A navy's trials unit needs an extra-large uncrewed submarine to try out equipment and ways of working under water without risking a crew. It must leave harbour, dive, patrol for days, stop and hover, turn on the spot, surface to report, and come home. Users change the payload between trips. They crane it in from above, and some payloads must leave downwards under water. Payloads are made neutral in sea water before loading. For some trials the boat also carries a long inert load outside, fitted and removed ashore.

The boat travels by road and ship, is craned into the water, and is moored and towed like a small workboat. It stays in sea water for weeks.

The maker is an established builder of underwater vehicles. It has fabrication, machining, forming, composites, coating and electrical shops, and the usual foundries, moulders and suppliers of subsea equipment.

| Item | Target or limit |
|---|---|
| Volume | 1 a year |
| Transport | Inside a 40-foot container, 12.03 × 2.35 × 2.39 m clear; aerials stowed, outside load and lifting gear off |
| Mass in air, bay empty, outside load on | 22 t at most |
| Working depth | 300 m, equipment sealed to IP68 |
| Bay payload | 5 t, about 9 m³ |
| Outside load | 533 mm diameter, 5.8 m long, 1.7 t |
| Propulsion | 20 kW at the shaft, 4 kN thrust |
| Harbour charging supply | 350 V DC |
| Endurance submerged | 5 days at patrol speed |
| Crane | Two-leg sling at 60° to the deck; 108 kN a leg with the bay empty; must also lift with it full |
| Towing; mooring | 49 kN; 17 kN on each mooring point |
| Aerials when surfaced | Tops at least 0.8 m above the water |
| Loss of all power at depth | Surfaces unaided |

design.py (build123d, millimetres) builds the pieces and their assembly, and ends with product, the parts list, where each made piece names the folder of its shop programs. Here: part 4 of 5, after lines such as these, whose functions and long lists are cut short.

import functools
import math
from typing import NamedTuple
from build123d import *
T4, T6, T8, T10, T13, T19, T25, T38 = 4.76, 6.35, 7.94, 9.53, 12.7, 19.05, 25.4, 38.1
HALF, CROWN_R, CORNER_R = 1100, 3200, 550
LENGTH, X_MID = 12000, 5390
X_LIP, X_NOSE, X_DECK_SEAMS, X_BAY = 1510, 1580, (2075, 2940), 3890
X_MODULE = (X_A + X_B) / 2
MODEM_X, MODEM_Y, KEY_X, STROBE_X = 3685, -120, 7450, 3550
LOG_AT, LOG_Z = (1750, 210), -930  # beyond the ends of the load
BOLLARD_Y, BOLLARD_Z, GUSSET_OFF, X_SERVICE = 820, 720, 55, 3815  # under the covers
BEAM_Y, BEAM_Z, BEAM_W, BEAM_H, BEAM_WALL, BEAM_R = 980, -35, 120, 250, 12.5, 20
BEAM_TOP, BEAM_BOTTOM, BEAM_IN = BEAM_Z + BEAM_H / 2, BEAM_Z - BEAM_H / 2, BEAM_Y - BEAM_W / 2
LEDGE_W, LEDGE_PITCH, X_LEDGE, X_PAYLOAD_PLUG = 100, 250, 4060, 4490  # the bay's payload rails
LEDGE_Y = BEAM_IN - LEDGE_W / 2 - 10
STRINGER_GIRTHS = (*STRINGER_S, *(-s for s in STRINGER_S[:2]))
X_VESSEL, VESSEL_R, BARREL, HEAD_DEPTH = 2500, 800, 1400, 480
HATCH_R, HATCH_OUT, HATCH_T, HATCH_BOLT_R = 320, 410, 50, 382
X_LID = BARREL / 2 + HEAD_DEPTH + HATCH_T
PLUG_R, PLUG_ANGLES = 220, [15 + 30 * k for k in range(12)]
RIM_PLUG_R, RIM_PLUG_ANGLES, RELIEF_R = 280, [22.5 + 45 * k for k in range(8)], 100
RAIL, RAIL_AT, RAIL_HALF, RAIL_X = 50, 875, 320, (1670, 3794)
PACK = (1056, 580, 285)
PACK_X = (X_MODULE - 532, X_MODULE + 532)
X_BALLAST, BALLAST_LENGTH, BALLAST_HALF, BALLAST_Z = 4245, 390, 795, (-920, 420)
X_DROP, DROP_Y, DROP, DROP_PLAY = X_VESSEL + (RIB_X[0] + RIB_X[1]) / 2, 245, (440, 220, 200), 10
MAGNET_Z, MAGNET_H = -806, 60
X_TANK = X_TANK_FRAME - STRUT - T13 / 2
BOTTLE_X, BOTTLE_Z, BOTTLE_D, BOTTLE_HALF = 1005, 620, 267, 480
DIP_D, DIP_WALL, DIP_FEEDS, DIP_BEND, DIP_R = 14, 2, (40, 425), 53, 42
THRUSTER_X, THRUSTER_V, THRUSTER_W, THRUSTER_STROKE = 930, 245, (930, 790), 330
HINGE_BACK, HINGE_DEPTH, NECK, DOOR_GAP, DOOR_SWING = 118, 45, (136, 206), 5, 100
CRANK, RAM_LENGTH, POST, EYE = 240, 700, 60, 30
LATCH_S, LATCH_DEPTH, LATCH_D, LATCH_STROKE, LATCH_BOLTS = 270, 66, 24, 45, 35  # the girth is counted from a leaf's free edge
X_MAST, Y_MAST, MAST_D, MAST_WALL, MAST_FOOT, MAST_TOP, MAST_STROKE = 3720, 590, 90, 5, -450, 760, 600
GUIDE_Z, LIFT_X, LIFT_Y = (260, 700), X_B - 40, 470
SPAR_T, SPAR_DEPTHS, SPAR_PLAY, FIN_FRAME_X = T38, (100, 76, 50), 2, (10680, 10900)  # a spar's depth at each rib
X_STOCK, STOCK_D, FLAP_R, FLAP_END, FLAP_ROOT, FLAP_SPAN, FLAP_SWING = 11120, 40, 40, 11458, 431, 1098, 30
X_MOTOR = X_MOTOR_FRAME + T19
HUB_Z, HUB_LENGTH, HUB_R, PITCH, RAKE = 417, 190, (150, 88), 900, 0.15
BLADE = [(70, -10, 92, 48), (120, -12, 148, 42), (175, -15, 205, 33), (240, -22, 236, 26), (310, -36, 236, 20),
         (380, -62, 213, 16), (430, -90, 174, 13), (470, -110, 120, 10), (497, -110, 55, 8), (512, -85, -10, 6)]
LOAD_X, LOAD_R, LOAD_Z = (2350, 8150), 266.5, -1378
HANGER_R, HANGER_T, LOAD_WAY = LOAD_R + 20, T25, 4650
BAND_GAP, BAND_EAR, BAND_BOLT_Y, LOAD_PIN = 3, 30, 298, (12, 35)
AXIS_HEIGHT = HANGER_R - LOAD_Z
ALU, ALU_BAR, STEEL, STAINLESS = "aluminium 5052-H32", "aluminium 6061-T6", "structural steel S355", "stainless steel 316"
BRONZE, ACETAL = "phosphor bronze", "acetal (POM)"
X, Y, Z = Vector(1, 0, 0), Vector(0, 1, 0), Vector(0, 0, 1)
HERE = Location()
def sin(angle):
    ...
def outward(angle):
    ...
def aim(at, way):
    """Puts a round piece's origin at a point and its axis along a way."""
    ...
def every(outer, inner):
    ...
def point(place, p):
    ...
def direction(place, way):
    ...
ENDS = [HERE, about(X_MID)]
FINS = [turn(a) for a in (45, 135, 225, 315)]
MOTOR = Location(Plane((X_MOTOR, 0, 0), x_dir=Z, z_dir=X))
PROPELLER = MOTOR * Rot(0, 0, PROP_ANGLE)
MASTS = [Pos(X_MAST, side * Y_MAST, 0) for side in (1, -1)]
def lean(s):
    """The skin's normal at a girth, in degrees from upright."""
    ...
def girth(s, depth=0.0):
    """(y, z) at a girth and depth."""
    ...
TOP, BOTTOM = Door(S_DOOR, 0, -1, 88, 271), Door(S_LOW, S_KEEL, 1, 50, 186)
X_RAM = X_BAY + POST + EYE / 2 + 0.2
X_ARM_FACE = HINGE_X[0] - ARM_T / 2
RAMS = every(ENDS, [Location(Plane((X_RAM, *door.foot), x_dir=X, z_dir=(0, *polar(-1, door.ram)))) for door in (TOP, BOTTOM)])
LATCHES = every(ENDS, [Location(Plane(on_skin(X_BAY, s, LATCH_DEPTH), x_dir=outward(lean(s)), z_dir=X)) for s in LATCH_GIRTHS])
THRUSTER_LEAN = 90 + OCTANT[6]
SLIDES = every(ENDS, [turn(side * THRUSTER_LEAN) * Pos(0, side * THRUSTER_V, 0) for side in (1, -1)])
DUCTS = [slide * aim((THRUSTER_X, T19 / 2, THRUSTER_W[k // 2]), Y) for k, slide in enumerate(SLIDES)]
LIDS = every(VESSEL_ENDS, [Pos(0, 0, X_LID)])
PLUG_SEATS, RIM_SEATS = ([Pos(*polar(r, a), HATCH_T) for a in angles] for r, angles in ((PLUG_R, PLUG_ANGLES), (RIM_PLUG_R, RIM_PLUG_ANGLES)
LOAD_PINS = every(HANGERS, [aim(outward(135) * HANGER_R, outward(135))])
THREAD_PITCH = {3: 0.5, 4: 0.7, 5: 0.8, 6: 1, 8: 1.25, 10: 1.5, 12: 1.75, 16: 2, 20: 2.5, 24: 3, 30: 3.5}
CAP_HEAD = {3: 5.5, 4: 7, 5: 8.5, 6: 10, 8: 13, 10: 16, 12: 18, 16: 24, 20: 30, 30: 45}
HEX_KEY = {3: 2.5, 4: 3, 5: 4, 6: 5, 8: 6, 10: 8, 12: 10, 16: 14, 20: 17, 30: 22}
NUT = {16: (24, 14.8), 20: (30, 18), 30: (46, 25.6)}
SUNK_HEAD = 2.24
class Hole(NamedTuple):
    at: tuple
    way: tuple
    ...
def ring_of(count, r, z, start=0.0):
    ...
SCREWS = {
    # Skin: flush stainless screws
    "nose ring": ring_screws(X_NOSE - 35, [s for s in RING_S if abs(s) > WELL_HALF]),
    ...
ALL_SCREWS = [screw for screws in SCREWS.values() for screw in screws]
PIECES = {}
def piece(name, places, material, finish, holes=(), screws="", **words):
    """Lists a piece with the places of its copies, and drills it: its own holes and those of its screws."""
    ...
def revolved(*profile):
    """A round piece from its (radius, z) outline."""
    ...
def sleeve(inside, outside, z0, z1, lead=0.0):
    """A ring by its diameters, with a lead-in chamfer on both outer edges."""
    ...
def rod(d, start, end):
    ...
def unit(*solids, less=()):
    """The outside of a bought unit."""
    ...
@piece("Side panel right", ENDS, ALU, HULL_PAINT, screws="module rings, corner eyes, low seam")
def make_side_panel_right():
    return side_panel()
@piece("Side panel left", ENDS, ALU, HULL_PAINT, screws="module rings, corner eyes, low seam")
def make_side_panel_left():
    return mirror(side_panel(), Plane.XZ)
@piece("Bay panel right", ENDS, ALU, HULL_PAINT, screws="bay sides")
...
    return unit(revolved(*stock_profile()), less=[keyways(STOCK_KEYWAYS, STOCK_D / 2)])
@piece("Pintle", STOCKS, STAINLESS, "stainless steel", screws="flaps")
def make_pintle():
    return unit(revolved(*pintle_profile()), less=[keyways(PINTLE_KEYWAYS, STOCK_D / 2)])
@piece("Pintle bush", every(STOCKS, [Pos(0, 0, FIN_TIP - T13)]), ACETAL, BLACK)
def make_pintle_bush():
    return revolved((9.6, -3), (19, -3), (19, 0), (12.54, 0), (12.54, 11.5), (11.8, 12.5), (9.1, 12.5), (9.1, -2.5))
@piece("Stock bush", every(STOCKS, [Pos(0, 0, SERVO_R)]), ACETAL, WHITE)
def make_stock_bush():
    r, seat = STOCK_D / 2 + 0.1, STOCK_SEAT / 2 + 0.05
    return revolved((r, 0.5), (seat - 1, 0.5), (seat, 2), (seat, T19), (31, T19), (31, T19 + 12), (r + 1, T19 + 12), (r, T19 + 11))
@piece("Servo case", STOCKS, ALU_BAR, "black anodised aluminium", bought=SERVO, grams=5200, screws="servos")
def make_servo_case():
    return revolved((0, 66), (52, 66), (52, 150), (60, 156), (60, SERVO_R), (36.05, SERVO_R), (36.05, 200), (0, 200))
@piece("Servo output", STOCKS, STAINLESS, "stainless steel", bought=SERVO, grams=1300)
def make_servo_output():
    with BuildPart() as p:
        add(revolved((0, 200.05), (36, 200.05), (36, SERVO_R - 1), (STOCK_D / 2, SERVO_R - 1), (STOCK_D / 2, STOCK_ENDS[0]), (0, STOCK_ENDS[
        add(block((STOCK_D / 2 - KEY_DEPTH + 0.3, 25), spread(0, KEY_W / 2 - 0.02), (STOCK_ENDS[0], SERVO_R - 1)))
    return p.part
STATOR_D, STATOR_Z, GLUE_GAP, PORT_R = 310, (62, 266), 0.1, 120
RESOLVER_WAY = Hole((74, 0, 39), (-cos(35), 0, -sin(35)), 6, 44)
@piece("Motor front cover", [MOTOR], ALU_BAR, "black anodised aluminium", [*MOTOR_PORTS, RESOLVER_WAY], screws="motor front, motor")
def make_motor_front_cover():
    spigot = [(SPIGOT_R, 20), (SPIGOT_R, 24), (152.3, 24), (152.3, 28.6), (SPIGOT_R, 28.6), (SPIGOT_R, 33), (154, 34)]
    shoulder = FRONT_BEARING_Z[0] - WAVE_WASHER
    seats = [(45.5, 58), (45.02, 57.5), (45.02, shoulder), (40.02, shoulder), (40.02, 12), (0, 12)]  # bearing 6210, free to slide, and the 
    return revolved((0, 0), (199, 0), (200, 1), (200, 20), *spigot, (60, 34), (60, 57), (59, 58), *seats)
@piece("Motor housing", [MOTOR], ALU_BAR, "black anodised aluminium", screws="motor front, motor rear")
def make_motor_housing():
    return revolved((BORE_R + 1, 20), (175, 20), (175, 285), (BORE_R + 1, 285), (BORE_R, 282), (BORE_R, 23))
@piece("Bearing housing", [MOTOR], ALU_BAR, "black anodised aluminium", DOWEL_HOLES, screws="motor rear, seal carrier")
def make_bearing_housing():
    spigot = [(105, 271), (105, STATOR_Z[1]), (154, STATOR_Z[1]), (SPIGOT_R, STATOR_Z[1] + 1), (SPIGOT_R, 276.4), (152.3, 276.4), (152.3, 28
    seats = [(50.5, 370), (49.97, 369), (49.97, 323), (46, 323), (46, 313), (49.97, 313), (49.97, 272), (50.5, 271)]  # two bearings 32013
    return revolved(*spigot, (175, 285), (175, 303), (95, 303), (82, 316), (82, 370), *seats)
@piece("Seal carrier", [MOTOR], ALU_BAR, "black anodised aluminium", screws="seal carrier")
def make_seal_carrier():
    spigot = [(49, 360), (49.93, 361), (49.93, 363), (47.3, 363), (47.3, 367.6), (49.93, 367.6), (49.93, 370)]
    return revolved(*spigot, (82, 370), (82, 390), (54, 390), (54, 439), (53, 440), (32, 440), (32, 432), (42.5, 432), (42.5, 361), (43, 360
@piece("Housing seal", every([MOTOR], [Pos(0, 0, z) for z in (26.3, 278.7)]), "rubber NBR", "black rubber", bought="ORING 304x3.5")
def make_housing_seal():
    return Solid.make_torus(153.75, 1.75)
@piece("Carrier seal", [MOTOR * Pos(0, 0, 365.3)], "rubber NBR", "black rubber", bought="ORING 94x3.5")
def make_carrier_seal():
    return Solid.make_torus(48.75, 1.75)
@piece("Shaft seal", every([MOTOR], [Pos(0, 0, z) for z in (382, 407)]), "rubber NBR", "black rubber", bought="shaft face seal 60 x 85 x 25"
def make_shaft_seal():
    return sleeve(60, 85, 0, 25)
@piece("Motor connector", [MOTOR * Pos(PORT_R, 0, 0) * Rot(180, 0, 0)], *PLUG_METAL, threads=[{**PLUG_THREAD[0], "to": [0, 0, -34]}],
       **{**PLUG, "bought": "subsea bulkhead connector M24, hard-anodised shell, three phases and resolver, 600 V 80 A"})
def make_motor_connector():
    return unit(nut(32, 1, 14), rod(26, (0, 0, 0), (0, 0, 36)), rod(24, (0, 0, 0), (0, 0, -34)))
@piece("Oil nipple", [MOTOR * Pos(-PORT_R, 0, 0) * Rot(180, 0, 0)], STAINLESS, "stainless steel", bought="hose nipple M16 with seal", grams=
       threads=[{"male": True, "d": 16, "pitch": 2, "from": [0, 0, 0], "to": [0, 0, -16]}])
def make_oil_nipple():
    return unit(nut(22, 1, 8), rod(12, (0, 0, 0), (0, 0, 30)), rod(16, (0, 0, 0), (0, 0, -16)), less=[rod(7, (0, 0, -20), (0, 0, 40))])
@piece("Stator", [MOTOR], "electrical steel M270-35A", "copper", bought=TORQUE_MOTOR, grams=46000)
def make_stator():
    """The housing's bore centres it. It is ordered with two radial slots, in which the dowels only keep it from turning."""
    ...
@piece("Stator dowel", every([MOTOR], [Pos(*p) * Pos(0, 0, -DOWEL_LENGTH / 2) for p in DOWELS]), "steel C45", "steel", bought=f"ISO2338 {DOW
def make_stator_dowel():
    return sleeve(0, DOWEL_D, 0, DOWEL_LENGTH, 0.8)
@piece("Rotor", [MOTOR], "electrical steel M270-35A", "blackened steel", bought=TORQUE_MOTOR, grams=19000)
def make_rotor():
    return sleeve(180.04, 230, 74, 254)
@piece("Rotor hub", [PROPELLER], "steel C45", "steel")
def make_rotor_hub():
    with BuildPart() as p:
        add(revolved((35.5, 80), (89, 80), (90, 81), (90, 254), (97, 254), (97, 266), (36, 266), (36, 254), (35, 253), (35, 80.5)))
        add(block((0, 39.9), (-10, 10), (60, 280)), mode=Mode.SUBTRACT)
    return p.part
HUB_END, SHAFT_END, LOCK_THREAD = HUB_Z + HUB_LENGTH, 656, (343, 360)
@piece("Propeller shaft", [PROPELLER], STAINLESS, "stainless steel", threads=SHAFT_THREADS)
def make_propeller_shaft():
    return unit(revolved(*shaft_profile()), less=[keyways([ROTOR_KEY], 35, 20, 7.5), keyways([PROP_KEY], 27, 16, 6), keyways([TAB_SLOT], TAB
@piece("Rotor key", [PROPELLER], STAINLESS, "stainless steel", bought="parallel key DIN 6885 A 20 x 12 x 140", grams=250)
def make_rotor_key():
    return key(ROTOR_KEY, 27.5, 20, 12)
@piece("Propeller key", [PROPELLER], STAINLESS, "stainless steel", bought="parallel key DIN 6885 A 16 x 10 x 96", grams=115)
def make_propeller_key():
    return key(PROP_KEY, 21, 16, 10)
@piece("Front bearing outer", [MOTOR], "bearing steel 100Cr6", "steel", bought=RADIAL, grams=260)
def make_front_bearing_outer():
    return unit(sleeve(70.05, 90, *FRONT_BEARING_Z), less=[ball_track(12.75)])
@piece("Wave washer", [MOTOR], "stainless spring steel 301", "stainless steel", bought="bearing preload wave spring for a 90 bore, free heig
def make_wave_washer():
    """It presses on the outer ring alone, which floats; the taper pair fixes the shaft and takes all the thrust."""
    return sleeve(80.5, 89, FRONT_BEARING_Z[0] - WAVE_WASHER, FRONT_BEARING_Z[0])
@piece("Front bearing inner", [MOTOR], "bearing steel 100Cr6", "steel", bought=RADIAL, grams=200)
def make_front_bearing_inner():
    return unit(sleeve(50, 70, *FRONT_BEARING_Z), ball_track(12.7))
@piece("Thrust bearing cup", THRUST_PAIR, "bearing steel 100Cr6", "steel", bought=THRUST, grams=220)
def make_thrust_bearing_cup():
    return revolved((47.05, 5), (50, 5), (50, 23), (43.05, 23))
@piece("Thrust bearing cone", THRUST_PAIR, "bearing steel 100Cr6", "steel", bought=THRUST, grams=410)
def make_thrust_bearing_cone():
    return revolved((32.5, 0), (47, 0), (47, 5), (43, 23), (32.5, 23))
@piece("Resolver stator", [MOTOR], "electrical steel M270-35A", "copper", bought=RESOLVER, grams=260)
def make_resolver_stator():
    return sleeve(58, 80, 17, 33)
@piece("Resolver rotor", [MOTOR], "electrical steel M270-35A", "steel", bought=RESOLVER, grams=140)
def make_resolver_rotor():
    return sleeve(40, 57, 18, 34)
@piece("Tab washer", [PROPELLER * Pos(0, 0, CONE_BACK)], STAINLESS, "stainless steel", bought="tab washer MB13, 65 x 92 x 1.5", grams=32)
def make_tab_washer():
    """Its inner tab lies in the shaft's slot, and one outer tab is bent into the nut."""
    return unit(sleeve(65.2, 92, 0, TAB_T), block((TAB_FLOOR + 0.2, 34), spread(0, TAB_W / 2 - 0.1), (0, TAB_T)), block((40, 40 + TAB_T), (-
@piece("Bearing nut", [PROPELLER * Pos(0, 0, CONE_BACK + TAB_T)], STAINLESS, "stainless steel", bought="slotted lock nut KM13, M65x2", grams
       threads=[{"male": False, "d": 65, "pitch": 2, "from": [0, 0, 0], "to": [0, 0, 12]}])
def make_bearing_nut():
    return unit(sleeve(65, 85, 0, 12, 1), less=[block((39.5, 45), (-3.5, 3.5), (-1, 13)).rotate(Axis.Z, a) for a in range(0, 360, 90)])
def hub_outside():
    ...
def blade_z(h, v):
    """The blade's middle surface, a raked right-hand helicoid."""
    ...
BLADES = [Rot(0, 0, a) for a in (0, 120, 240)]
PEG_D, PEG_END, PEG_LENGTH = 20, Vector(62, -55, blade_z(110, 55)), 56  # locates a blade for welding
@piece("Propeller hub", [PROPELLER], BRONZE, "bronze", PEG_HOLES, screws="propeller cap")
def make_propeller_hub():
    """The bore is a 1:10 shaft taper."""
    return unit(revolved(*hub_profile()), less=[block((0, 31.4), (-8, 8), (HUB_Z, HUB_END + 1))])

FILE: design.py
def blade_section(h, trail, lead, thick, edge=4):
    shares = [k / 6 for k in range(7)]
    flanks = [[Vector(h, -v, blade_z(h, v) + way * (edge + (thick - edge) * 4 * f * (1 - f)) / 2) for f in shares for v in [trail + (lead - trail) * f]] for way in (-1, 1)]
    back, face = (Edge.make_spline(flank, parameters=shares) for flank in flanks)
    return Wire([back, Edge.make_line(flanks[0][-1], flanks[1][-1]), face, Edge.make_line(flanks[1][0], flanks[0][0])])


@piece("Propeller blade", every([PROPELLER], BLADES), BRONZE, "bronze")
def make_propeller_blade():
    """Cast alone and welded to the hub, which must fit the lathe."""
    with BuildPart() as p:
        add(Solid.make_loft([blade_section(*row) for row in BLADE]))
        add(revolved((0, HUB_Z), *hub_outside(), (0, HUB_END)), mode=Mode.SUBTRACT)
        add(rod(PEG_D, PEG_END, PEG_END + X * PEG_LENGTH))
    return p.part


@piece("Propeller washer", [PROPELLER * Pos(0, 0, HUB_END)], STAINLESS, "stainless steel", bought="washer 37 x 66 x 5, A4", grams=92)
def make_propeller_washer():
    return sleeve(37, 66, 0, 5)


@piece("Propeller nut", [PROPELLER * Pos(0, 0, HUB_END + 5)], STAINLESS, "stainless steel", bought="self-locking propeller nut M36x3, A4", grams=420,
       threads=[{"male": False, "d": 36, "pitch": 3, "from": [0, 0, 0], "to": [0, 0, 36]}])
def make_propeller_nut():
    return nut(55, 36, 36)


CAP_END, CAP_FLOOR = LENGTH - X_MOTOR, SHAFT_END + 4
CAP_WELLS = [Hole(p, (0, 0, -1), 15, 75) for p in ring_of(4, 62, HUB_END + 95, 45)]


def cap_profile():
    return [(36, HUB_END), (HUB_R[1], HUB_END), (HUB_R[1], HUB_END + 14), (73, HUB_END + 54), (64, HUB_END + 62), (8, CAP_END - 4), (4, CAP_END), (0, CAP_END), (0, CAP_FLOOR), (36, CAP_FLOOR)]


@piece("Propeller cap", [PROPELLER], BRONZE, "bronze", screws="propeller cap")
def make_propeller_cap():
    return unit(revolved(*cap_profile()), less=[rod(well.d, well.at, Vector(well.at) - Z * well.depth) for well in CAP_WELLS])


# ---------------------------------------------------------------- standard screws and nuts, A4 stainless


def screw_shape(kind, d, length):
    shank = [(0, -length), (d / 2, -length)]
    if kind == "Countersunk screw":
        head, top, socket = [(d / 2, -0.62 * d), (SUNK_HEAD * d / 2, 0)], 0, HEX_KEY[d] - 1
    else:
        head, top, socket = [(d / 2, 0), (CAP_HEAD[d] / 2, 0), (CAP_HEAD[d] / 2, d)], d, HEX_KEY[d]
    with BuildPart() as p:
        add(revolved(*shank, *head, (0, top)))
        with BuildSketch(Plane.XY.offset(top)):
            RegularPolygon(socket / 2, 6, major_radius=False)
        extrude(amount=-d / 2, mode=Mode.SUBTRACT)
    return p.part


def sold_as(kind, d, length):
    if kind != "Tie bolt" and d <= 20:
        return {"bought": f"{'ISO10642' if kind == 'Countersunk screw' else 'ISO4762'} M{d}x{length}"}
    thread = {"male": True, "d": d, "pitch": THREAD_PITCH[d], "from": [0, 0, max(40, 2 * d + 12) - length], "to": [0, 0, -length]}
    return {"bought": f"{kind.lower()} with a socket head, M{d} x {length}, A4-80", "grams": round(0.0063 * d * d * (length + 2 * d)), "threads": [thread]}


def nut_sold_as(d):
    if d <= 20:
        return {"bought": f"ISO4032 M{d}"}
    return {"bought": f"hexagon nut M{d}, A4-80", "grams": 230, "threads": [{"male": False, "d": d, "pitch": THREAD_PITCH[d], "from": [0, 0, 0], "to": [0, 0, NUT[d][1]]}]}


def standard(name, places, build, **words):
    piece(name, places, STAINLESS, "stainless steel", **words)(build)


for size in dict.fromkeys(screw[:3] for screw in ALL_SCREWS):
    alike = [screw for screw in ALL_SCREWS if screw[:3] == size]
    standard(alike[0].name, [aim(screw.at, -Vector(screw.way)) for screw in alike], functools.partial(screw_shape, *size), **sold_as(*size))

standard("Load pin", LOAD_PINS, functools.partial(screw_shape, "Cap screw", *LOAD_PIN), **sold_as("Cap screw", *LOAD_PIN))

BOLTS = {d: [screw for screw in ALL_SCREWS if screw.kind == "Bolt" and screw.d == d] for d in NUT}
for size, bolts in BOLTS.items():
    standard(f"Nut M{size}", [aim(b.deep(b.grip), b.way) for b in bolts], functools.partial(nut, NUT[size][0], size, NUT[size][1]), **nut_sold_as(size))


# ---------------------------------------------------------------- copies by name

RAISED = Pos(0, 0, AXIS_HEIGHT)
SCREW_COUNT = {}
SCREW_NAMES = {key: [] for key in SCREWS}
for key_name, screws in SCREWS.items():
    for screw in screws:
        SCREW_COUNT[screw.name] = SCREW_COUNT.get(screw.name, 0) + 1
        SCREW_NAMES[key_name].append(f"{screw.name}-{SCREW_COUNT[screw.name]}")

def copies(name):
    return [RAISED * place * PIECES[name].make() for place in PIECES[name].places]


def share(items, k, of):
    return items[k * len(items) // of:(k + 1) * len(items) // of]


def named(kind, k=0, of=1):
    """The k-th of so many equal shares of a piece's copies, or of a set of screws."""
    return share(SCREW_NAMES.get(kind) or [f"{kind}-{n + 1}" for n in range(len(PIECES[kind].places))], k, of)


def all_of(kinds, k=0, of=1):
    return [name for kind in kinds.split(", ") for name in named(kind, k, of)]


def place_of(copy):
    kind, number = copy.rsplit("-", 1)
    return PIECES[kind].places[int(number) - 1]


@functools.cache
def box_of(kind):
    return PIECES[kind].make().bounding_box(optimal=False)


def middle_of(copy):
    return point(place_of(copy), box_of(copy.rsplit("-", 1)[0]).center())


def xyz(v):
    return [round(c, 6) + 0.0 for c in v]


def at(place, p=(0, 0, 0)):
    return xyz(point(RAISED * place, p))


def axis(place, way):
    return xyz(direction(place, way))


def joined(how, kinds, to, count=1):
    """Joins each copy to the nearest ones of other kinds."""
    def away(p, other):
        box, local = box_of(other.rsplit("-", 1)[0]), point(place_of(other).inverse(), p)
        return math.hypot(*(max(lo - v, 0, v - hi) for lo, v, hi in zip(box.min, local, box.max))) + (local - box.center()).length / 100

    pairs = {tuple(sorted((copy, other))): how for copy in all_of(kinds) for p in [middle_of(copy)]
             for other in sorted((name for name in all_of(to) if name != copy), key=lambda name: away(p, name))[:count]}
    return [[*pair, how] for pair in pairs]


def paired(how, kind, other):
    return [[a, b, how] for a, b in zip(named(kind), named(other))]


def chained(how, names):
    return [[a, b, how] for a, b in zip(names, names[1:])]


# ---------------------------------------------------------------- order of assembly


def first(*names):
    return [{"put": list(names)}]


def put(names, way, travel, place=HERE):
    """Copies that come together from one side."""
    return [{"put": [names] if isinstance(names, str) else list(names), "from": axis(place, way), "travel": travel}]


def each(names, way, travel):
    """Copies that come one by one, each from a side of its own coordinates."""
    return [step for name in names for step in put(name, way, travel, place_of(name))]


def screw_in(names):
    """Screws and nuts go in along their axes, all that lie alike in one step."""
    alike = {}
    for name in names:
        alike.setdefault(tuple(round(c, 5) + 0.0 for c in axis(place_of(name), Z)), []).append(name)
    return [step for way, batch in alike.items() for step in put(batch, way, round(max(box_of(name.rsplit("-", 1)[0]).size.Z for name in batch)) + 25)]


def sideways(names, way, travel, place):
    """Bolts or nuts of the beams: each side's come in from that side, then along their axis."""
    return [{"put": share(names, k, 2), "path": [axis(place, way * travel), axis(place, Y * side * 250)]} for k, side in enumerate((1, -1))]


def reach_in(names, place, *moves):
    """Copies with no straight way in: the moves lead from their place outward."""
    return [{"put": list(names), "path": [axis(place, move) for move in moves]}]


def fasten(keys, k=0, of=1):
    return [step for key in keys.split(", ") for step in screw_in(named(key, k, of))]


def group(name, steps, way=None, travel=0, place=HERE):
    """Built aside, then brought in as one."""
    return [{"group": name, "steps": steps}, *(put(f"@{name}", way, travel, place) if way else first(f"@{name}"))]


def shelf_steps(e):
    units = [name for name in all_of(", ".join(UNIT_HEIGHT)) if (middle_of(name).X > X_MID) == e]
    return (first(*named("Shelf", e, 2)) + put(units, Z, 50) + fasten("units", e, 2) + put(named("Board spacer", e, 2), Z, 30)
            + put(all_of("Watchdog board, Fuse board", e, 2), Z, 30) + fasten("boards", e, 2))


def lid_steps(k):
    """The odd lids face the bay, and have a second ring of connectors."""
    lid, sockets = LIDS[k], named("Lid connector", k // 2, 2)
    plugs = sockets[len(PLUG_SEATS):] if k % 2 else sockets[:len(PLUG_SEATS)] + named("Blanking plug", k // 2, 2)
    steps = first(*named("Lid", k, 4)) + put(all_of("Inner lid seal, Outer lid seal", k, 4), -Z, 30, lid)
    return steps + put(plugs + all_of("Relief valve, Vent plug, Lid eye", k, 4), Z, 80, lid)


def vessel_steps(e):
    def mine(kinds):
        return all_of(kinds, e, 2)

    end, (top, bottom) = ENDS[e], mine("Barrel half")
    steps = first(bottom) + put(mine("Vessel floor"), Z, 900) + put(top, Z, 900)
    for k in (2 * e, 2 * e + 1):
        steps += group(f"head {k + 1}", first(f"Vessel head-{k + 1}") + each([f"Hatch ring-{k + 1}"], Z, 100), Z, 300, LIDS[k])
    steps += put(mine("Upper rib"), Z, 900) + put(mine("Lower rib"), -Z, 900) + put(mine("Vessel foot"), -Z, 30) + put(mine("Keel pad"), -Z, 100)
    steps += put(mine("Lifting lug"), Z, 200) + each(mine("Battery rail"), Z, 300)
    if e == 0:
        steps += put(named("Magnet bracket"), -Z, 150) + put(named("Weight release"), -Z, 150) + fasten("magnets")
    steps += [{"put": mine("Leak probe"), "path": [[0, 0, 700], axis(end, X * 2100)]}]
    steps += [{"group": f"shelf {e + 1}", "steps": shelf_steps(e)}, {"put": [f"@shelf {e + 1}"], "path": [[0, 0, 12], axis(end, X * 2100)]}] + fasten("shelves", e, 2)
    for k in (2 * e, 2 * e + 1):
        steps += group(f"lid {k + 1}", lid_steps(k), Z, 100, LIDS[k]) + fasten("lids", k, 4)
    return steps + (put("Trim weight-1", -Z, 100) + fasten("weights") if e == 0 else [])


def frame_steps(kind, hoop, e):
    halves = named(kind, e, 2)
    return first(halves[0]) + each(halves[1:], Y, 100) + each(named(hoop, e, 2), Y + Z, 200)


def mast_steps():
    steps = []
    for k in range(4):
        steps += group(f"mast guide {k + 1}", first(f"Mast guide-{k + 1}") + put(f"Mast bush-{k + 1}", Z, 60) + fasten("mast bushes", k, 4), -X, 100)
    steps += fasten("mast guides")
    for k in range(2):
        tube = first(f"Mast tube-{k + 1}") + put(f"Mast plug-{k + 1}", -Z, 40) + put(f"Mast flange-{k + 1}", Z, 30)
        tube += put(("Satellite head-1", "Camera head-1")[k], Z, 30) + fasten("mast heads", k, 2)
        steps += group(f"mast {k + 1}", tube, Z, 1700) + put(f"Mast foot-{k + 1}", -Z, 40) + put(all_of("Lift case, Lift rod", k, 2), -X, 60)
    return steps + fasten("mast plugs, mast lifts, mast feet")


def bulkhead_steps(e):
    end = ENDS[e]
    steps = frame_steps("Bulkhead half", "Bulkhead hoop", e)
    for k in (2 * e, 2 * e + 1):
        shelf = first(*named("Bollard shelf", k, 4)) + put(named("Bollard gusset", k, 4), -Z, 30)
        steps += group(f"bollard bracket {k + 1}", shelf, -X, 500, end)
    steps += put(named("Door seat", e, 2), X, 50, end)
    steps += [{"put": [f"Fill valve-{e + 1}", ("Service plug-1", "Shore socket-1")[e]], "path": [[0, 0, 55], axis(end, -X * 500)]}]
    steps += put(named("Bollard", e, 2), -X, 450, end) + fasten("bollards", e, 2)
    steps += put(f"Load hanger-{e + 1}", -Z, 300) + fasten("hangers", e, 2) + put(named("Nut M16", e, 2), -X, 100, end)
    steps += put(share(named("Anode")[:8], e, 2), X, 40, end) + fasten("anodes", e, 2)
    for case, latch_bolt in zip(named("Latch case", e, 2), named("Latch bolt", e, 2)):
        steps += put([case, latch_bolt], X, 50, end)
    steps += fasten("latches", e, 2)
    return steps + (put("Acoustic modem-1", -X, 300) + fasten("modem") + mast_steps() if e == 0 else [])


def washers(key, k=0, of=1):
    """A share of the load washers under one set of ties."""
    names = iter(named("Foam washer"))
    return share({kind: [next(names) for _ in places] for kind, places in FOAM_WASHERS.items()}[key], k, of)


def module_steps(e):
    end = ENDS[e]
    steps = group(f"vessel {e + 1}", vessel_steps(e))
    for k, side in ((2 * e, 1), (2 * e + 1, -1)):
        flanged = first(f"Module beam-{k + 1}") + put(f"Beam flange-{k + 1}", -X, 30, end) + put(f"Joint flange-{k + 1}", X, 30, end)
        steps += group(f"beam {k + 1}", flanged, Y * side, 300, end)
    steps += fasten("vessel feet", e, 2) + put(named("Rib foam", e, 2), Z, 700) + each(all_of("Foam block, Foam block left", e, 2), Z, 400) + each(washers("foam", e, 2), Z, 150) + fasten("foam", e, 2)
    steps += each(named("Pack foam", e, 2), Z, 150) + each(named("Battery pack", e, 2), Z, 500) + fasten("packs", e, 2) + each(named("Beam foam", e, 2), Y, 300)
    steps += group(f"bulkhead {e + 1}", bulkhead_steps(e), X, 500, end)
    lands = [(land, f"Stringer-{4 * row + k + 1}") for row, kind in enumerate(("Deck land", "Low land")) for k, land in enumerate(named(kind)) if k // 2 == e]
    for land, stringer in lands + [(f"Keel land-{e + 1}", f"Stringer-{9 + e}")]:
        steps += group(f"frame of {land}", first(stringer) + put(land, Z, 40, place_of(stringer)), -X, 2700, end)
    steps += group(f"end frame {e + 1}", end_frame_steps(e), -X, 600, end) + fasten("stringers", 2 * e + 1, 4)
    for k, s in enumerate(STRINGER_GIRTHS):
        steps += [{"put": share(named("stringers", 2 * e, 4), k, len(STRINGER_GIRTHS)), "path": [axis(end, -X * 101), axis(end, outward(lean(s)) * 200)]}]
    return steps + sideways(named("end frames", e, 2), X, 105, end) + sideways(named("Nut M20", e, 2), -X, 70, end)


def end_frame_steps(e):
    end, steps = ENDS[e], frame_steps("End frame half", "End hoop", e)
    if e == 0:
        well = first("Well floor-1") + put(named("Well side"), Z, 30) + put("Well front-1", Z, 150) + put("Fairlead-1", Z, 50)
        steps += group("well", well, -X, 400) + put("Towing eye-1", Z, 200) + fasten("tow eye")
    steps += put(named("Foam collar", e, 2), -X, 400, end) + put(washers("collars", e, 2), -X, 30, end) + fasten("collars", e, 2)
    steps += put(f"Doppler log-{e + 1}", X, 300, end) + fasten("logs", e, 2)
    steps += group(f"tank frame {e + 1}", tank_frame_steps(e), -X, 500, end) + fasten("frame struts", e, 2)
    return steps + (group("tail frame", tail_frame_steps(), X, 1500) + fasten("tail frame") if e else [])


def leaf_steps(e):
    leaf = first(f"Top door-{e + 1}") + put(f"Door shoulder-{e + 1}", Y, 40, ENDS[e])
    for kind, angle in (("Side", 21), ("Middle", 2)):
        leaf += put(named(f"{kind} vent frame", e, 2), -outward(angle), 100, ENDS[e]) + put(named(f"{kind} vent panel", e, 2), outward(angle), 100, ENDS[e])
    return leaf + fasten("vent panels", e, 2)


def door_steps(e, k):
    """k: 0 for the top door, 1 for the bottom one. Bushes, pin and fittings go on after the welding."""
    end, number, arms = ENDS[e], 2 * e + k, named(("Top arm", "Bottom arm")[k], e, 2)
    steps = first(f"Torque tube-{number + 1}") + put(arms[1], X, 1500, end) + put(arms[0], -X, 100, end) + put(arms[2], X, 100, end)
    steps += each(named("Tube cap", number, 4), Z, 30)
    if k:
        steps += put(f"Bottom door right-{e + 1}", Y - Z, 200, end) + put(f"Bottom door left-{e + 1}", Y - Z, 200, end)
    else:
        steps += group(f"leaf {e + 1}", leaf_steps(e), Z, 200) + each(named("Pad eye", e, 2), Z, 40) + fasten("pad eyes", e, 2)
        steps += each(named("Deck stud"), Z, 40) + fasten("deck studs") if e else []
    return steps + put(named("Hinge bush", number, 4), -X, 40, end) + put(f"Ram pin-{number + 1}", -X, 40, end) + fasten("ram pins", number, 4)


def ram_steps(k):
    """The ram, with its post, is hung on the door's pin."""
    end = ENDS[k // 2]
    ram = first(f"Ram case-{k + 1}", f"Ram rod-{k + 1}") + put(f"Ram post-{k + 1}", -X, 50, end) + put(f"Ram washer-{k + 1}", X, 20, end) + fasten("foot washers", k, 4)
    return group(f"ram {k + 1}", ram, -X, 100, end) + put(f"Ram washer-{k + 5}", -X, 20, end) + fasten("pin washers", k, 4)


def bay_side_steps(e):
    end, flanges = ENDS[e], named("Joint flange", 2 + e, 4)
    steps = first(f"Bay beam-{e + 1}") + put(flanges[0], -X, 30, end) + put(flanges[1], X, 30, end) + put(named("Bay rib", e, 2), Y, 300, end)
    steps += put(f"Bay wall-{e + 1}", -Y, 40, end) + put(all_of("Door land, Sill land, Middle land, Rib land", e, 2), Y, 200, end)
    steps += put(f"Payload rail-{e + 1}", -Y, 40, end) + put(f"Payload socket-{2 - e}", Z, 60) + put(named("Wall foam", e, 2), Y, 200, end)
    for k, door in enumerate(("top", "bottom")):
        steps += group(f"{door} door {e + 1}", door_steps(e, k), -Y, 600, end)
    steps += each(named("Hinge pin", e, 2), -Z, 70) + each(named("Hinge clip", e, 2), X, 30)
    return steps + put(named("Bilge foam", e, 2), -Y, 300, end) + ram_steps(2 * e) + ram_steps(2 * e + 1)


def ballast_steps(e):
    end, faces = ENDS[e], named("Ballast face", e, 2)
    steps = first(faces[1]) + put(all_of("Ballast web, Ballast end", e, 2), X, 30, end) + put(faces[0], X, 30, end)
    steps += put(f"Foam tray-{e + 1}", Z, 30) + each(named("Ballast lug", e, 2), Y, 150)
    return steps + put(f"Ballast valve-{e + 1}", Z, 1350) + fasten("ballast valves", e, 2) + put(named("Foam slab", e, 2), Z, 200)


def bay_steps():
    steps = group("bay side 1", bay_side_steps(0))
    for e in range(2):
        steps += group(f"ballast tank {e + 1}", ballast_steps(e), -Y, 2000)
    steps += group("bay side 2", bay_side_steps(1), -Y, 1200)
    return steps + [step for e, end in enumerate(ENDS) for step in reach_in(named("trays", e, 2), end, Z * 150, -X * 600)]


def tank_frame_steps(e):
    end, tank = ENDS[e], first(f"Tank flange-{e + 1}")
    for k in (2 * e + 1, 2 * e + 2):
        half = first(f"Tank half-{k}") + each([f"Tank elbow-{k}"], -Z, 30) + each([f"Dip tube-{k}"], Z, 400)
        tank += group(f"tank half {k}", half, -Z, 50, TANK_POLES[k - 1])
    if e == 0:
        tank += put(named("Strut")[16:], -X, 50) + fasten("sonar struts")
    steps = first(f"Tank frame-{e + 1}") + put(share(named("Strut")[:8], e, 2), X, 30, end) + fasten("tank frames", e, 2)
    steps += put(share(named("Strut")[8:16], e, 2), -X, 30, end) + fasten("tank struts", e, 2)
    steps += put(all_of("Trim pump, Air bottle", e, 2) + share(named("Anode")[8:12], e, 2), -X, 50, end) + fasten("pumps, bottles, frame anodes", e, 2)
    for k in (2 * e, 2 * e + 1):
        carrier_name = (named("Nose carrier") + named("Tail carrier"))[k]
        thruster = first(carrier_name) + put(all_of("Thruster duct, Thruster rotor", k, 4), Y, 120, SLIDES[k]) + fasten("ducts", k, 4)
        stage = first(*all_of("Slide case, Slide carriage", k, 4)) + group(f"thruster {k + 1}", thruster, -Y, 150, SLIDES[k]) + fasten("carriers", k, 4)
        steps += group(f"thruster stage {k + 1}", stage, -X, 200, end) + fasten("slides", k, 4)
    steps += group(f"tank {e + 1}", tank, -X, 600, end) + fasten("tanks", e, 2)
    if e:
        return steps + put(named("Cheek foam"), X, 500)
    sonar = first("Sonar plate-1") + put("Sonar-1", -X, 30) + fasten("sonar")
    return steps + group("sonar", sonar, -X, 50) + fasten("sonar plate")


def motor_steps():
    def on(names, sense, travel):
        return put(names, X * sense, travel)

    rotor = first("Rotor hub-1") + on("Rotor-1", -1, 220)
    bearing_housing = first("Bearing housing-1") + on(named("Stator dowel"), -1, 30) + on("Housing seal-2", -1, 30)
    cover = first("Motor front cover-1") + on("Housing seal-1", 1, 50) + on("Resolver stator-1", 1, 60) + on("Wave washer-1", 1, 40)
    cover += on(all_of("Motor connector, Oil nipple"), -1, 60)
    carrier = first("Seal carrier-1") + on("Carrier seal-1", -1, 20) + on("Shaft seal-2", -1, 90) + on("Shaft seal-1", -1, 60)
    steps = first("Propeller shaft-1") + each(["Rotor key-1"], X, 30) + group("rotor", rotor, -X, 300)
    steps += on(all_of("Front bearing outer, Front bearing inner"), -1, 60) + on("Resolver rotor-1", -1, 40) + on(all_of("Thrust bearing cup, Thrust bearing cone", 0, 2), 1, 400)
    steps += group("bearing housing", bearing_housing, X, 400) + on(all_of("Thrust bearing cup, Thrust bearing cone", 1, 2), 1, 350)
    steps += on("Tab washer-1", 1, 320) + on("Bearing nut-1", 1, 320)
    steps += on("Motor housing-1", -1, 300) + fasten("motor rear") + on("Stator-1", -1, 280) + group("motor cover", cover, -X, 80) + fasten("motor front")
    return steps + group("seal carrier", carrier, X, 320) + fasten("seal carrier")


def tail_frame_steps():
    """The frame is welded and painted bare; its units then go in through the frames' bores."""
    steps = first("Front fin frame-1") + put(named("Longeron"), -X, 50) + each(named("Fin spar"), Z, 400) + put("Rear fin frame-1", X, 100) + each(named("Rear spar"), Z, 400)
    steps += put(named("Servo plate"), X, 400) + put("Motor frame-1", X, 50) + each(named("Crown strap"), Z, 200) + each(named("Corner strap"), Y + Z, 1300) + put("Tail ring-1", X, 300)
    steps += reach_in(["Oil compensator-1"], HERE, Z * 330, -X * 600) + reach_in(named("compensator"), HERE, X * 40, Z * 300, X * 500)
    for anode, screw, side in zip(named("Anode")[12:], named("tail anodes"), (1, -1)):
        steps += [step for name in (anode, screw) for step in reach_in([name], HERE, X * 45, -Y * side * 290, X * 500)]
    for k, fin in enumerate(FINS):
        steps += reach_in(all_of("Servo case, Servo output", k, 4), fin, -Z * 125, X * 400) + fasten("servos", k, 4)
    return steps + put(named("Cone foam"), -X, 1600) + each(named("Stock bush"), Z, 200) + group("motor", motor_steps(), X, 100) + fasten("motor")


def fin_steps(k):
    fin = FINS[k]
    flap = first(f"Flap-{k + 1}") + put(f"Pintle-{k + 1}", Z, 100, fin) + put(f"Flap tip-{k + 1}", Z, 30, fin)
    shell = first(f"Fin skin right-{k + 1}") + put(all_of("Root rib, Middle rib, Outer rib", k, 4), -Y, 150, fin) + put(f"Fin skin left-{k + 1}", -Y, 150, fin)
    shell += fasten("fin flanks", k, 4) + put(f"Fin tip-{k + 1}", Z, 40, fin) + put(f"Pintle bush-{k + 1}", -Z, 30, fin)
    steps = put(f"Stock-{k + 1}", Z, 300, fin) + group(f"flap {k + 1}", flap, Z, 400, fin) + fasten("flaps", k, 4)
    return steps + group(f"fin {k + 1}", shell, Z, 1300, fin) + fasten("fin spars, fin tips", k, 4)


NOSE_GORES = ["Nose deck gore-1", "Nose shoulder gore-1", "Nose crown gore-1", "Nose bilge gore right-1",
              "Nose keel gore-1", "Nose bilge gore left-1", "Nose crown gore-2", "Nose shoulder gore-2"]
TAIL_PANELS = ["Tail panel right-1", "Tail panel left-2", "Thruster panel right-1", "Tail panel left-3",
               "Tail panel right-2", "Thruster panel left-1", "Tail panel right-3", "Tail panel left-1"]
THRUSTER_COVERS = all_of("Nose cover right, Nose cover left, Tail cover left, Tail cover right")


def skin_steps():
    steps = []
    for e, end in enumerate(ENDS):
        for hand, side in (("right", 1), ("left", -1)):
            strap = f"Cover strap-{2 * e + (1 - side) // 2 + 1}"
            panel = first(f"Side panel {hand}-{e + 1}") + put(f"Bay panel {hand}-{e + 1}", X, 50, end) + put(strap, -Y * side, 60, end)
            steps += group(f"{hand} side {e + 1}", panel, Y * side, 400, end)
    fittings = [first(deck) + put(fitting, Z, 70) + put(f"Deck nut-{k + 1}", -Z, 60) for k, (deck, fitting) in enumerate((("Aft deck-1", "Key switch-1"), ("Mast deck-1", "Strobe-1")))]
    steps += put(all_of("Belly panel right, Belly panel left, Aft belly port, Aft belly starboard"), -Z, 800) + put(all_of("Fore deck, Stern deck, Fore lug deck, Aft lug deck"), Z, 300)
    steps += group("aft deck", fittings[0], Z, 300) + group("mast deck", fittings[1], Z, 300) + each(all_of("Bollard cover, Cover strip, Cover sill"), Y + Z, 100)
    nose = first(NOSE_GORES[0]) + [step for k, name in enumerate(NOSE_GORES) if k for step in put(name, outward(45 * k), 100)]
    nose += each(named("Flank doubler"), -Z, 100) + fasten("nose flanks")
    steps += group("nose", nose, -X, 1700) + [step for k, name in enumerate(TAIL_PANELS) for step in put(name, outward(45 + 90 * (k // 2)), 1000)]
    steps += [step for name, slide in zip(THRUSTER_COVERS, SLIDES) for step in put(name, Z, 100, slide)]
    steps += fasten("nose ring, tail ring, module rings, belly, deck, low seam, bay sides, bollard covers, cover strips, tail seams, thruster covers")
    steps += put(all_of("Cleat plate, Marker plate"), Z, 60) + each(named("Corner eye"), Z, 40) + fasten("cleats, markers, corner eyes")
    tip = first("Tail tip-1")
    for k, wedge in enumerate(named("Fin wedge")):
        tip += group(f"wedge {k + 1}", first(wedge) + each(named("Wedge insert", k, 4), Z, 30), Z, 100, FINS[k])
    return steps + group("tail tip", tip + fasten("wedges"), X, 900) + fasten("tail tip")


def order():
    steps = module_steps(0) + group("bay", bay_steps(), X, 200) + group("aft module", module_steps(1), X, 200)
    for e, end in enumerate(ENDS):
        steps += sideways(named("bay joints", e, 2), -X, 147, end) + sideways(named("Nut M30", e, 2), X, 34, end)
        steps += reach_in(named("ram feet", 2 * e, 4), end, -X * 100, Z * 330, Y * 600) + reach_in(named("ram feet", 2 * e + 1, 4), end, -X * 100, -Z * 800)
    steps += skin_steps()
    for k in range(4):
        steps += fin_steps(k)
    propeller = first("Propeller hub-1") + each(named("Propeller blade"), X, 200)
    steps += each(["Propeller key-1"], X, 30) + group("propeller", propeller, X, 300) + put("Propeller washer-1", X, 60) + put("Propeller nut-1", X, 60)
    steps += put("Propeller cap-1", X, 70) + fasten("propeller cap")
    steps += each(named("Lifting ring"), X, 200) + each(named("Lifting pin"), Z, 220) + each(named("Lifting pin nut"), Z, 60) + put(named("Drop weight"), -Z, 300)
    return steps + put("Dummy load-1", -Z, 300) + put(named("Load band"), -Z, 300) + fasten("bands") + screw_in(named("Load pin"))


# ---------------------------------------------------------------- what is joined


def joins():
    welds = [("Barrel half", "Barrel half", 1), ("Vessel head", "Barrel half", 2), ("Hatch ring", "Vessel head", 1), ("Upper rib, Lower rib, Vessel floor, Lifting lug", "Barrel half", 1),
             ("Lifting lug", "Upper rib", 4), ("Vessel foot", "Upper rib", 1), ("Keel pad", "Lower rib", 1), ("Battery rail", "Lower rib", 4), ("Beam flange, Joint flange", "Module beam, Bay beam", 1),
             ("Tube cap", "Torque tube", 1), ("Magnet bracket", "Lower rib", 2), ("Door seat", "Bulkhead half", 1), ("Fairlead", "Well front, Well side", 3),
             ("Ballast web, Ballast end, Ballast lug, Foam tray", "Ballast face", 2), ("Ballast end", "Foam tray", 1), ("Ballast end", "Ballast lug", 1),
             ("End frame half", "End frame half", 1), ("Bulkhead half", "Bulkhead half", 1), ("End hoop", "End frame half", 1), ("Bulkhead hoop", "Bulkhead half", 1),
             ("Deck land, Low land, Keel land", "Stringer", 1), ("Bay rib", "Bay beam", 1), ("Bay wall, Door land, Sill land", "Bay rib", 8), ("Middle land", "Bay rib", 2),
             ("Rib land", "Bay rib", 1), ("Payload rail", "Bay beam", 1), ("Bollard shelf, Bollard gusset", "Bulkhead half", 1), ("Bollard gusset", "Bollard shelf", 1),
             ("Well floor", "End frame half", 2), ("Well side", "End frame half", 1), ("Well front", "Well side", 2), ("Dip tube", "Tank elbow", 1),
             ("Bay panel right", "Side panel right", 1), ("Bay panel left", "Side panel left", 1), ("Cover strap", "Side panel right, Side panel left", 1),
             ("Top arm", "Top door", 1), ("Top arm", "Door shoulder", 1), ("Door shoulder", "Top door", 1), ("Bottom door right, Bottom door left", "Bottom arm", 2),
             ("Well side, Well front", "Well floor", 1), ("Tank half", "Tank flange", 1), ("Tank elbow", "Tank half", 1), ("Mast flange, Mast plug", "Mast tube", 1),
             ("Longeron, Crown strap", "Front fin frame", 1), ("Crown strap, Corner strap, Servo plate", "Rear fin frame", 1), ("Crown strap, Corner strap", "Tail ring", 1),
             ("Corner strap", "Longeron", 1), ("Servo plate", "Motor frame", 1), ("Fin spar", "Front fin frame", 1), ("Rear spar", "Rear fin frame", 1), ("Propeller blade", "Propeller hub", 1)]
    pairs = [("Bottom door right", "Bottom door left"), ("Fin skin right", "Fin skin left"), ("Fin tip", "Fin skin right"), ("Fin tip", "Fin skin left"), ("Flap tip", "Flap"),
             ("Root rib", "Fin skin right"), ("Middle rib", "Fin skin right"), ("Outer rib", "Fin skin right")]
    presses = [("Hinge bush", "Top arm, Bottom arm"), ("Stock bush", "Servo plate"), ("Pintle bush", "Fin tip"), ("Rotor hub, Front bearing inner", "Propeller shaft"),
               ("Thrust bearing cup", "Bearing housing"), ("Shaft seal", "Seal carrier"), ("Wedge insert", "Fin wedge"), ("Stator dowel", "Bearing housing")]
    bonds = [("Stator", "Motor housing"), ("Rotor", "Rotor hub"), ("Resolver stator", "Motor front cover"), ("Resolver rotor", "Propeller shaft")]
    beds = [("Wall foam", "Bay wall"), ("Cone foam", "Front fin frame"), ("Leak probe", "Barrel half"), ("Bilge foam", "Bay beam"), ("Beam foam, Rib foam", "Module beam"),
            ("Pack foam", "Battery rail"), ("Cheek foam", "Tank frame"), ("Foam slab", "Foam tray")]
    links = [("Lifting ring", "Lifting pin"), ("Lifting pin", "Lifting lug")]
    arms = [[arm, f"Torque tube-{2 * e + k + 1}", "weld"] for e in range(2) for k, kind in enumerate(("Top arm", "Bottom arm")) for arm in named(kind, e, 2)]
    return (sum((joined("weld", *weld) for weld in welds), []) + sum((paired("weld", *pair) for pair in pairs), []) + arms + chained("weld", NOSE_GORES + NOSE_GORES[:1])
            + sum((joined("press", *press) for press in presses), []) + sum((paired("glue", *bond) for bond in bonds), [])
            + sum((joined("glue", *bed) for bed in beds), []) + sum((paired("linked", *link) for link in links), []) + paired("magnet", "Drop weight", "Weight release"))


# ---------------------------------------------------------------- what moves

SIDES = ("starboard", "port")
FLAP_NAMES = [f"{where} flap" for where in ("upper starboard", "lower starboard", "lower port", "upper port")]
THRUSTER_NAMES = [f"{where} thruster" for where in ("fore starboard", "fore port", "aft port", "aft starboard")]
DOOR_NAMES = [f"{side} {level} door" for side in SIDES for level in ("top", "bottom")]
MAST_NAMES = [f"{side} mast" for side in SIDES]
LATCH_NAMES = [f"{end} {side} {level} latch" for end, sides in (("fore", SIDES), ("aft", SIDES[::-1])) for side in sides for level in ("top", "bottom")]
BODIES, JOINTS, LOOPS, DRIVES, STOPS = {"hull": []}, [], [], [], []


def moving(name, members, kind, on, where, way, span=None, **words):
    BODIES[name] = members
    JOINTS.append({"name": name, "type": kind, "on": on, "moves": name, "at": where, "axis": way, **({"range": span} if span else {}), **words})


def driven(name, by, rated, peak, speed, brake=True):
    DRIVES.append({"joint": name, "by": by, "rated": rated, "peak": peak, "speed": speed, "brake": brake})


def ram_stroke(door):
    return math.dist(door.foot, door.spoke(CRANK, door.crank - DOOR_SWING)) - RAM_LENGTH


for k, name in enumerate(LATCH_NAMES):
    moving(name, [f"Latch bolt-{k + 1}"], "slide", "hull", at(LATCHES[k]), axis(LATCHES[k], -Z), [0, LATCH_STROKE])
    driven(name, all_of("Latch case, Latch bolt", k, 8), 2000, 3000, 10)

for k, name in enumerate(DOOR_NAMES):
    e, door = k // 2, (TOP, BOTTOM)[k % 2]
    leaf = ("Top door, Door shoulder, Top arm, Side vent panel, Middle vent panel, Side vent frame, Middle vent frame, Pad eye, vent panels, pad eyes", "Bottom door right, Bottom door left, Bottom arm")[k % 2]
    members = all_of(leaf, e, 2) + all_of("Torque tube, Tube cap, Hinge bush, Ram pin, ram pins, pin washers", k, 4) + named("Ram washer", 4 + k, 8)
    members += all_of("Deck stud, deck studs") if name == "port top door" else []
    latches = [latch for latch in LATCH_NAMES if name.removesuffix("door") in latch]
    moving(name, members, "hinge", "hull", at(ENDS[e], (X_MID, *door.pivot)), axis(ENDS[e], X * door.sense), [0, DOOR_SWING], after=dict.fromkeys(latches, LATCH_STROKE))
    STOPS.append({"joint": name, "at": 0, "between": [named(("Top arm", "Bottom arm")[k % 2], e, 2)[0], named("Door seat", e, 2)[k % 2]]})
    moving(f"{name} ram", [f"Ram case-{k + 1}"], "hinge", "hull", at(RAMS[k]), axis(RAMS[k], X), [-25, 25])
    moving(f"{name} rod", [f"Ram rod-{k + 1}"], "slide", f"{name} ram", at(RAMS[k]), axis(RAMS[k], Z), [0, math.ceil(ram_stroke(door))])
    LOOPS.append({"between": [f"{name} rod", name], "at": at(RAMS[k], (0, 0, RAM_LENGTH)), "axis": axis(RAMS[k], X)})
    driven(name, all_of("Ram case, Ram rod", k, 4), 1200, 1800, 5)

for k, name in enumerate(MAST_NAMES):
    members = all_of("Mast tube, Mast flange, Mast plug, Mast foot, Lift rod, mast feet, mast plugs, mast heads", k, 2) + [("Satellite head-1", "Camera head-1")[k]]
    moving(name, members, "slide", "hull", at(MASTS[k]), [0, 0, 1], [0, MAST_STROKE])
    driven(name, all_of("Lift case, Lift rod", k, 2), 3000, 4500, 50)

for k, name in enumerate(FLAP_NAMES):
    moving(name, all_of("Flap, Flap tip, Stock, Pintle, Servo output, flaps", k, 4), "hinge", "hull", at(STOCKS[k], (0, 0, FLAP_ROOT)), axis(STOCKS[k], Z), [-FLAP_SWING, FLAP_SWING])
    driven(name, all_of("Servo case, Servo output", k, 4), 285, 570, 15)

for k, name in enumerate(THRUSTER_NAMES):
    members = all_of("Slide carriage, Thruster duct, carriers, ducts, thruster covers", k, 4) + [all_of("Nose carrier, Tail carrier")[k], THRUSTER_COVERS[k]]
    moving(f"{name} slide", members, "slide", "hull", at(SLIDES[k], (X_CARRIAGE, 0, 420)), axis(SLIDES[k], Z), [0, THRUSTER_STROKE])
    moving(name, [f"Thruster rotor-{k + 1}"], "hinge", f"{name} slide", at(DUCTS[k]), axis(DUCTS[k], Z))
    driven(f"{name} slide", all_of("Slide case, Slide carriage", k, 4), 2000, 3000, 40)
    driven(name, all_of("Thruster duct, Thruster rotor", k, 4), 5, 8, 13200, False)

moving("propeller", all_of("Propeller shaft, Rotor key, Propeller key, Rotor hub, Rotor, Front bearing inner, Thrust bearing cone, Resolver rotor, Tab washer, Bearing nut, "
                           "Propeller hub, Propeller blade, Propeller washer, Propeller nut, Propeller cap, propeller cap"), "hinge", "hull", at(MOTOR), [-1, 0, 0])
driven("propeller", all_of("Stator, Rotor"), 640, 1100, 1800, False)

# The load comes off ashore: its two pins are screwed out by hand and its bands eased
PIN_NAMES, PIN_TURNS = ["fore load pin", "aft load pin"], 360 * math.ceil(LOAD_PIN[1] / THREAD_PITCH[LOAD_PIN[0]])
for name, copy, pin in zip(PIN_NAMES, named("Load pin"), LOAD_PINS):
    moving(name, [copy], "screw", "hull", at(pin), axis(pin, Z), [0, PIN_TURNS], pitch=THREAD_PITCH[LOAD_PIN[0]], comes_out=True)
moving("load", ["Dummy load-1"], "slide", "hull", at(HERE, (X_MID, 0, LOAD_Z)), [-1, 0, 0], [0, LOAD_WAY],
       comes_out=True, after=dict.fromkeys(PIN_NAMES, PIN_TURNS), holds_by=["Load band-1", "Dummy load-1"])


def entry(name):
    """A piece's line in the list; a bought unit says where it is tapped."""
    make, _, words = PIECES[name]
    taps = [{"male": False, "d": h.tap, "pitch": THREAD_PITCH[h.tap], "from": xyz(h.at), "to": xyz(Vector(h.at) + Vector(h.way) * h.tap_depth)} for h in make().holes if h.tap]
    return {**words, "threads": taps} if taps and "bought" in words else words


def all_at(names, value, suffix=""):
    return {name + suffix: value for name in names}


# ---------------------------------------------------------------- cables and hoses

POWER, SIGNAL, DATA, HOSE = "#e2701d rubber", "black rubber", "#2456a8 rubber", "#8d9298 rubber"
PIPE = "stainless steel"  # the trim tanks' water and vent lines have the sea's pressure outside: 316 tube, the dip tubes' size
PLUG_TIP = X_LID + HATCH_T + 40
X_FAN, X_BOW_FAN = 3852, 1118  # planes in which the cables spread from the lids


def cable(d, finish, stops, place=HERE, body="hull", carried=0):
    """A run through corners, each bent at four diameters; its last stops are carried by a moving body."""
    stops = [Vector(stop) for stop in stops]
    ways = [(b - a).normalized() for a, b in zip(stops, stops[1:])]
    marks = [(0, stops[0], ways[0])]
    for k, (corner, before, after) in enumerate(zip(stops[1:], ways, ways[1:]), 1):
        lead = 4 * d * math.tan(math.radians(before.get_angle(after)) / 2) + 1
        marks += [(k, corner - before * lead, before), (k, corner + after * lead, after)]
    marks.append((len(ways), stops[-1], ways[-1]))
    return {"d": d, "finish": finish, "through": [[body if k > len(ways) - carried else "hull", at(place, p), axis(place, way)] for k, p, way in marks]}


def round_axis(x, angle, r):
    return X * x + outward(angle) * r


def on_lid(x, angle):
    """The line of the connector at an angle, in either ring."""
    return round_axis(x, angle, PLUG_R if angle % 360 in PLUG_ANGLES else RIM_PLUG_R)


def from_lid(angle, x):
    """From a connector on the nearer lid, straight out to the station x."""
    return [on_lid(X_VESSEL + math.copysign(PLUG_TIP, x - X_VESSEL), angle), on_lid(x, angle)]


def on_slide(side, x, w, v):
    return round_axis(x, side * THRUSTER_LEAN, w) + outward(side * (THRUSTER_LEAN + 90)) * v


def flipped(stops, side):
    return [Vector(p[0], side * p[1], p[2]) for p in map(tuple, stops)]


def from_aft(stops):
    return [point(ENDS[1], p) for p in reversed(stops)]


def pack_lead():
    r, x = RAIL_AT + PACK[2] / 2, PACK_X[1] + PACK[0] / 2
    return [round_axis(x, 135, r), round_axis(x + 68, 135, r)]


def pack_signals(side, end):
    """Enable and CAN, from the lid to the nearer pack, and on to the other."""
    aside, outer, x = outward(225) * 150, RAIL_AT + PACK[2], X_FAN + 16
    lead = pack_lead()[0] + aside
    link = [round_axis(X_MODULE + dx, 135, outer + r) + aside for dx, r in ((-150, 0), (-150, 32), (150, 32), (150, 0))]
    return [cable(7, DATA, flipped(stops, side), end) for stops in (from_lid(112.5, x) + [(x, 330, -560), (x, lead.Y, lead.Z), lead], link)]


def latch_cables(angle, s, end):
    """From the lid to one latch, and across the centreline to its fellow."""
    (y, z), x = girth(s, LATCH_DEPTH), X_BAY + 90
    y -= math.copysign(35, y)
    return [cable(8, SIGNAL, from_lid(angle, x) + [(x, on_lid(x, angle).Y, z), (x, y, z)], end), cable(8, SIGNAL, [(x - 35, y, z), (x - 35, -y, z)], end)]


def air_hoses(e):
    """From the fill valve to the bottle, from the bottle to the ballast valve, and from the trim tank to its vent cock."""
    (y, z), y_fill, y_blow = HOSE_WAY, BOTTLE_HALF + 60, BOTTLE_HALF + 20
    fill = [(X_SERVICE, BOLLARD_Y, BOLLARD_Z - HATCH_T), (X_SERVICE, BOLLARD_Y, 590), (3600, BOLLARD_Y, 520), (3510, 740, 520), (3470, 230, 900), (1730, 230, 900)]
    fill += [(1660, y + 20, z), (1190, y + 20, z), on_bottle(y_fill, 130), on_bottle(y_fill, 35)]
    blow = [on_bottle(y_blow, 35), on_bottle(y_blow, 140), (1190, y - 20, z), (1630, y - 20, z), (1680, 170, 890), (3400, 170, 890), (3760, 0, 540), (X_BALLAST - 55, 0, 540)]
    x_air = X_TANK - T13 / 2 - TANK_DEPTH - 15
    over_tank = ([(x_air, 0, 300), round_axis(600, 22, 530)], [(x_air, 0, 135), (375, 215, 215), round_axis(520, 45, 440), round_axis(700, 38, 500)])[e]
    vent = [(x_air, 0, 55), *over_tank, (860, 420, 450), on_bottle(y_blow, -170), on_bottle(y_blow, -35)]
    return [cable(d, finish, stops, ENDS[e]) for d, finish, stops in ((10, HOSE, fill), (16, HOSE, blow), (DIP_D, PIPE, vent))]

def module_cables(e):
    end, runs = ENDS[e], []
    for k, side in enumerate((1, -1), 2 * e):
        outer = RAIL_AT + PACK[2]
        runs.append(cable(14, POWER, flipped([round_axis(X_MODULE + x, 135, outer + r) for x, r in ((-150, 0), (-150, 62), (150, 62), (150, 0))], side), end))
        runs += pack_signals(side, end)
        runs.append(cable(10, SIGNAL, from_lid(side * 105, X_BOW_FAN) + [on_slide(side, X_BOW_FAN, 500, v) for v in (60, THRUSTER_V - 60)], end))
        loop = [(X_BOW_FAN, 760, 40), (THRUSTER_X, 760, 40), (THRUSTER_X, 480, 40), (THRUSTER_X, 480, 205), (THRUSTER_X, THRUSTER_W[e] - 100, 205)]
        runs.append(cable(12, SIGNAL, from_lid(side * 75, X_BOW_FAN) + [on_slide(side, *p) for p in loop], end, f"{THRUSTER_NAMES[k]} slide", 1))
    for k, angle in enumerate((75, 165)):
        lead = [point(RAMS[k], (0, -y, z)) for y, z in ((170, 30), (170, 170), (48, 170))]
        runs.append(cable(10, SIGNAL, from_lid(angle, X_RAM) + lead, end, f"{DOOR_NAMES[2 * e + k]} ram", 1))
    runs.append(cable(7, DATA, from_lid(-165, X_FAN) + [(X_FAN, -57, -520), (3700, 160, -853), (LOG_AT[0] + 41, 160, -853)], end))
    corner = (10 - BEAM_IN, BEAM_Z - T19 - 10)  # tucked under the rail, clear of the door's arm
    rail = [(X_BAY + 50, *corner), (X_PAYLOAD_PLUG - 200, *corner), (X_PAYLOAD_PLUG - 100, -LEDGE_Y, -150), (X_PAYLOAD_PLUG, -LEDGE_Y, -150), (X_PAYLOAD_PLUG, -LEDGE_Y, BEAM_Z - HATCH_T)]
    runs.append(cable(10, SIGNAL, from_lid(-75, X_BAY + 50) + rail, end))
    runs += latch_cables(22.5, TOP.s_latch, end) + latch_cables(-157.5, -BOTTOM.s_latch, end) + air_hoses(e)
    runs.append(cable(8, SIGNAL, from_lid(-67.5, X_ARM_FACE) + [(X_ARM_FACE, -35, 480), (X_BALLAST - 55, -35, 480)], end))
    x = (STROBE_X, 2 * X_MID - KEY_X)[e]
    runs.append(cable(7, SIGNAL, from_lid(15, X_FAN) + [(X_FAN, 57, 900), (x, 0, 900), (x, 0, HALF - 45)], end))
    runs.append(cable(10, SIGNAL, from_lid(165, X_BOW_FAN) + [(1100, 110, -400), (1100, 110, -540)], end))
    sensor = [(X_BOW_FAN, 260, 445), (X_BOW_FAN, 480, 445), on_bottle(BOTTLE_HALF + 125, -100), on_bottle(BOTTLE_HALF + 125), on_bottle(BOTTLE_HALF + 80)]
    runs.append(cable(7, SIGNAL, from_lid(15, X_BOW_FAN) + sensor, end))
    x_water = X_TANK + T13 / 2 + TANK_DEPTH + 15
    return runs + [cable(DIP_D, PIPE, [(x_water, 0, -55), (x_water, 0, -290), (1060, -110, -390), (1060, -110, -535)], end)]


def fore_cables():
    sonar = [round_axis(x, -22, r) for x, r in ((X_BOW_FAN, 500), (560, 500), (220, 300), (220, 140))]
    runs = [cable(12, DATA, from_lid(-15, X_BOW_FAN) + sonar), cable(7, DATA, from_lid(-15, X_FAN) + [(X_FAN, -57, 760), (MODEM_X, MODEM_Y, 760), (MODEM_X, MODEM_Y, 900)])]
    z, y_plug = MAGNET_Z - 40, -BOLLARD_Y
    runs.append(cable(7, SIGNAL, from_lid(157.5, X_FAN) + [(X_FAN, 107, -520), (3700, DROP_Y, z), (X_DROP + 105, DROP_Y, z)]))
    runs.append(cable(7, SIGNAL, [(X_DROP, DROP_Y - 55, z), (X_DROP, 55 - DROP_Y, z)]))
    plug = [(3760, -200, 560), (3500, -400, 680), (3510, -740, 520), (3600, y_plug, 520), (X_SERVICE, y_plug, 590), (X_SERVICE, y_plug, BOLLARD_Z - HATCH_T)]
    runs.append(cable(7, SIGNAL, from_lid(-22.5, X_FAN) + [(X_FAN, -130, 430), *plug]))
    for name, side in zip(MAST_NAMES, (1, -1)):
        runs.append(cable(7, SIGNAL, flipped(from_lid(45, X_FAN) + [(X_FAN, 300, 400), (X_FAN, LIFT_Y - 40, 400)], side)))
        loop = [(X_FAN, 380, -220), (3780, 410, -190), (3590, 640, 0), (3590, 640, -560), (X_MAST, Y_MAST, -560), (X_MAST, Y_MAST, MAST_FOOT), (X_MAST, Y_MAST, HEAD_Z)]
        runs.append(cable(7, DATA, flipped(from_lid(135, X_FAN) + loop, side), HERE, name, 2))
    return runs


def aft_cables():
    """The tail's cables pass between the cone's foam blocks, on the diagonals."""
    end, x_servo, runs = ENDS[1], 2 * X_MID - X_STOCK + 60, []
    for angle, lane in ((45, 52), (135, 158), (-135, -158), (-45, -52)):
        stops = [round_axis(x, a, r) for x, a, r in ((X_BOW_FAN, lane, 500), (800, lane, 500), (720, (lane + angle) / 2, 530), (560, angle, 560), (300, angle, 400), (230, angle, 175), (x_servo, angle, 175))]
        runs.append(cable(10, SIGNAL, from_lid(angle, X_BOW_FAN) + stops, end))
    x_plug = 2 * X_MID - X_MOTOR + 36
    stops = [round_axis(x, a, r) for x, a, r in ((X_BOW_FAN - 12, -22, 500), (820, -22, 500), (700, -38, 500), (520, -45, 440), (340, -45, 240))]
    runs.append(cable(18, POWER, from_lid(-15, X_BOW_FAN - 12) + stops + [(220, 0, PORT_R), (x_plug, 0, PORT_R)], end))
    shore = [round_axis(X_FAN + 28, -15, 330), (3800, -200, 490), (3690, -700, 470), (3690, -BOLLARD_Y, 470), (X_SERVICE, -BOLLARD_Y, 560), (X_SERVICE, -BOLLARD_Y, BOLLARD_Z - HATCH_T)]
    runs.append(cable(14, POWER, from_lid(-15, X_FAN + 28) + shore, end))
    x = FIN_FRAME_X[1] - 100
    return runs + [cable(14, HOSE, [(X_MOTOR - 30, 0, -PORT_R), (x, 0, -PORT_R), (x, 0, -255)])]


def motor_leads():
    """From the connector's inner end to the windings, and through the cover to the resolver."""
    mouth, way = Vector(RESOLVER_WAY.at), Vector(RESOLVER_WAY.way)
    return [cable(12, POWER, [(PORT_R + 4, 0, 34), (PORT_R + 4, 0, 62)], MOTOR),
            cable(3, DATA, [(PORT_R - 8, 0, 34), (PORT_R - 8, 0, 51), mouth - way * 12 / sin(35), mouth + way * 42], MOTOR)]
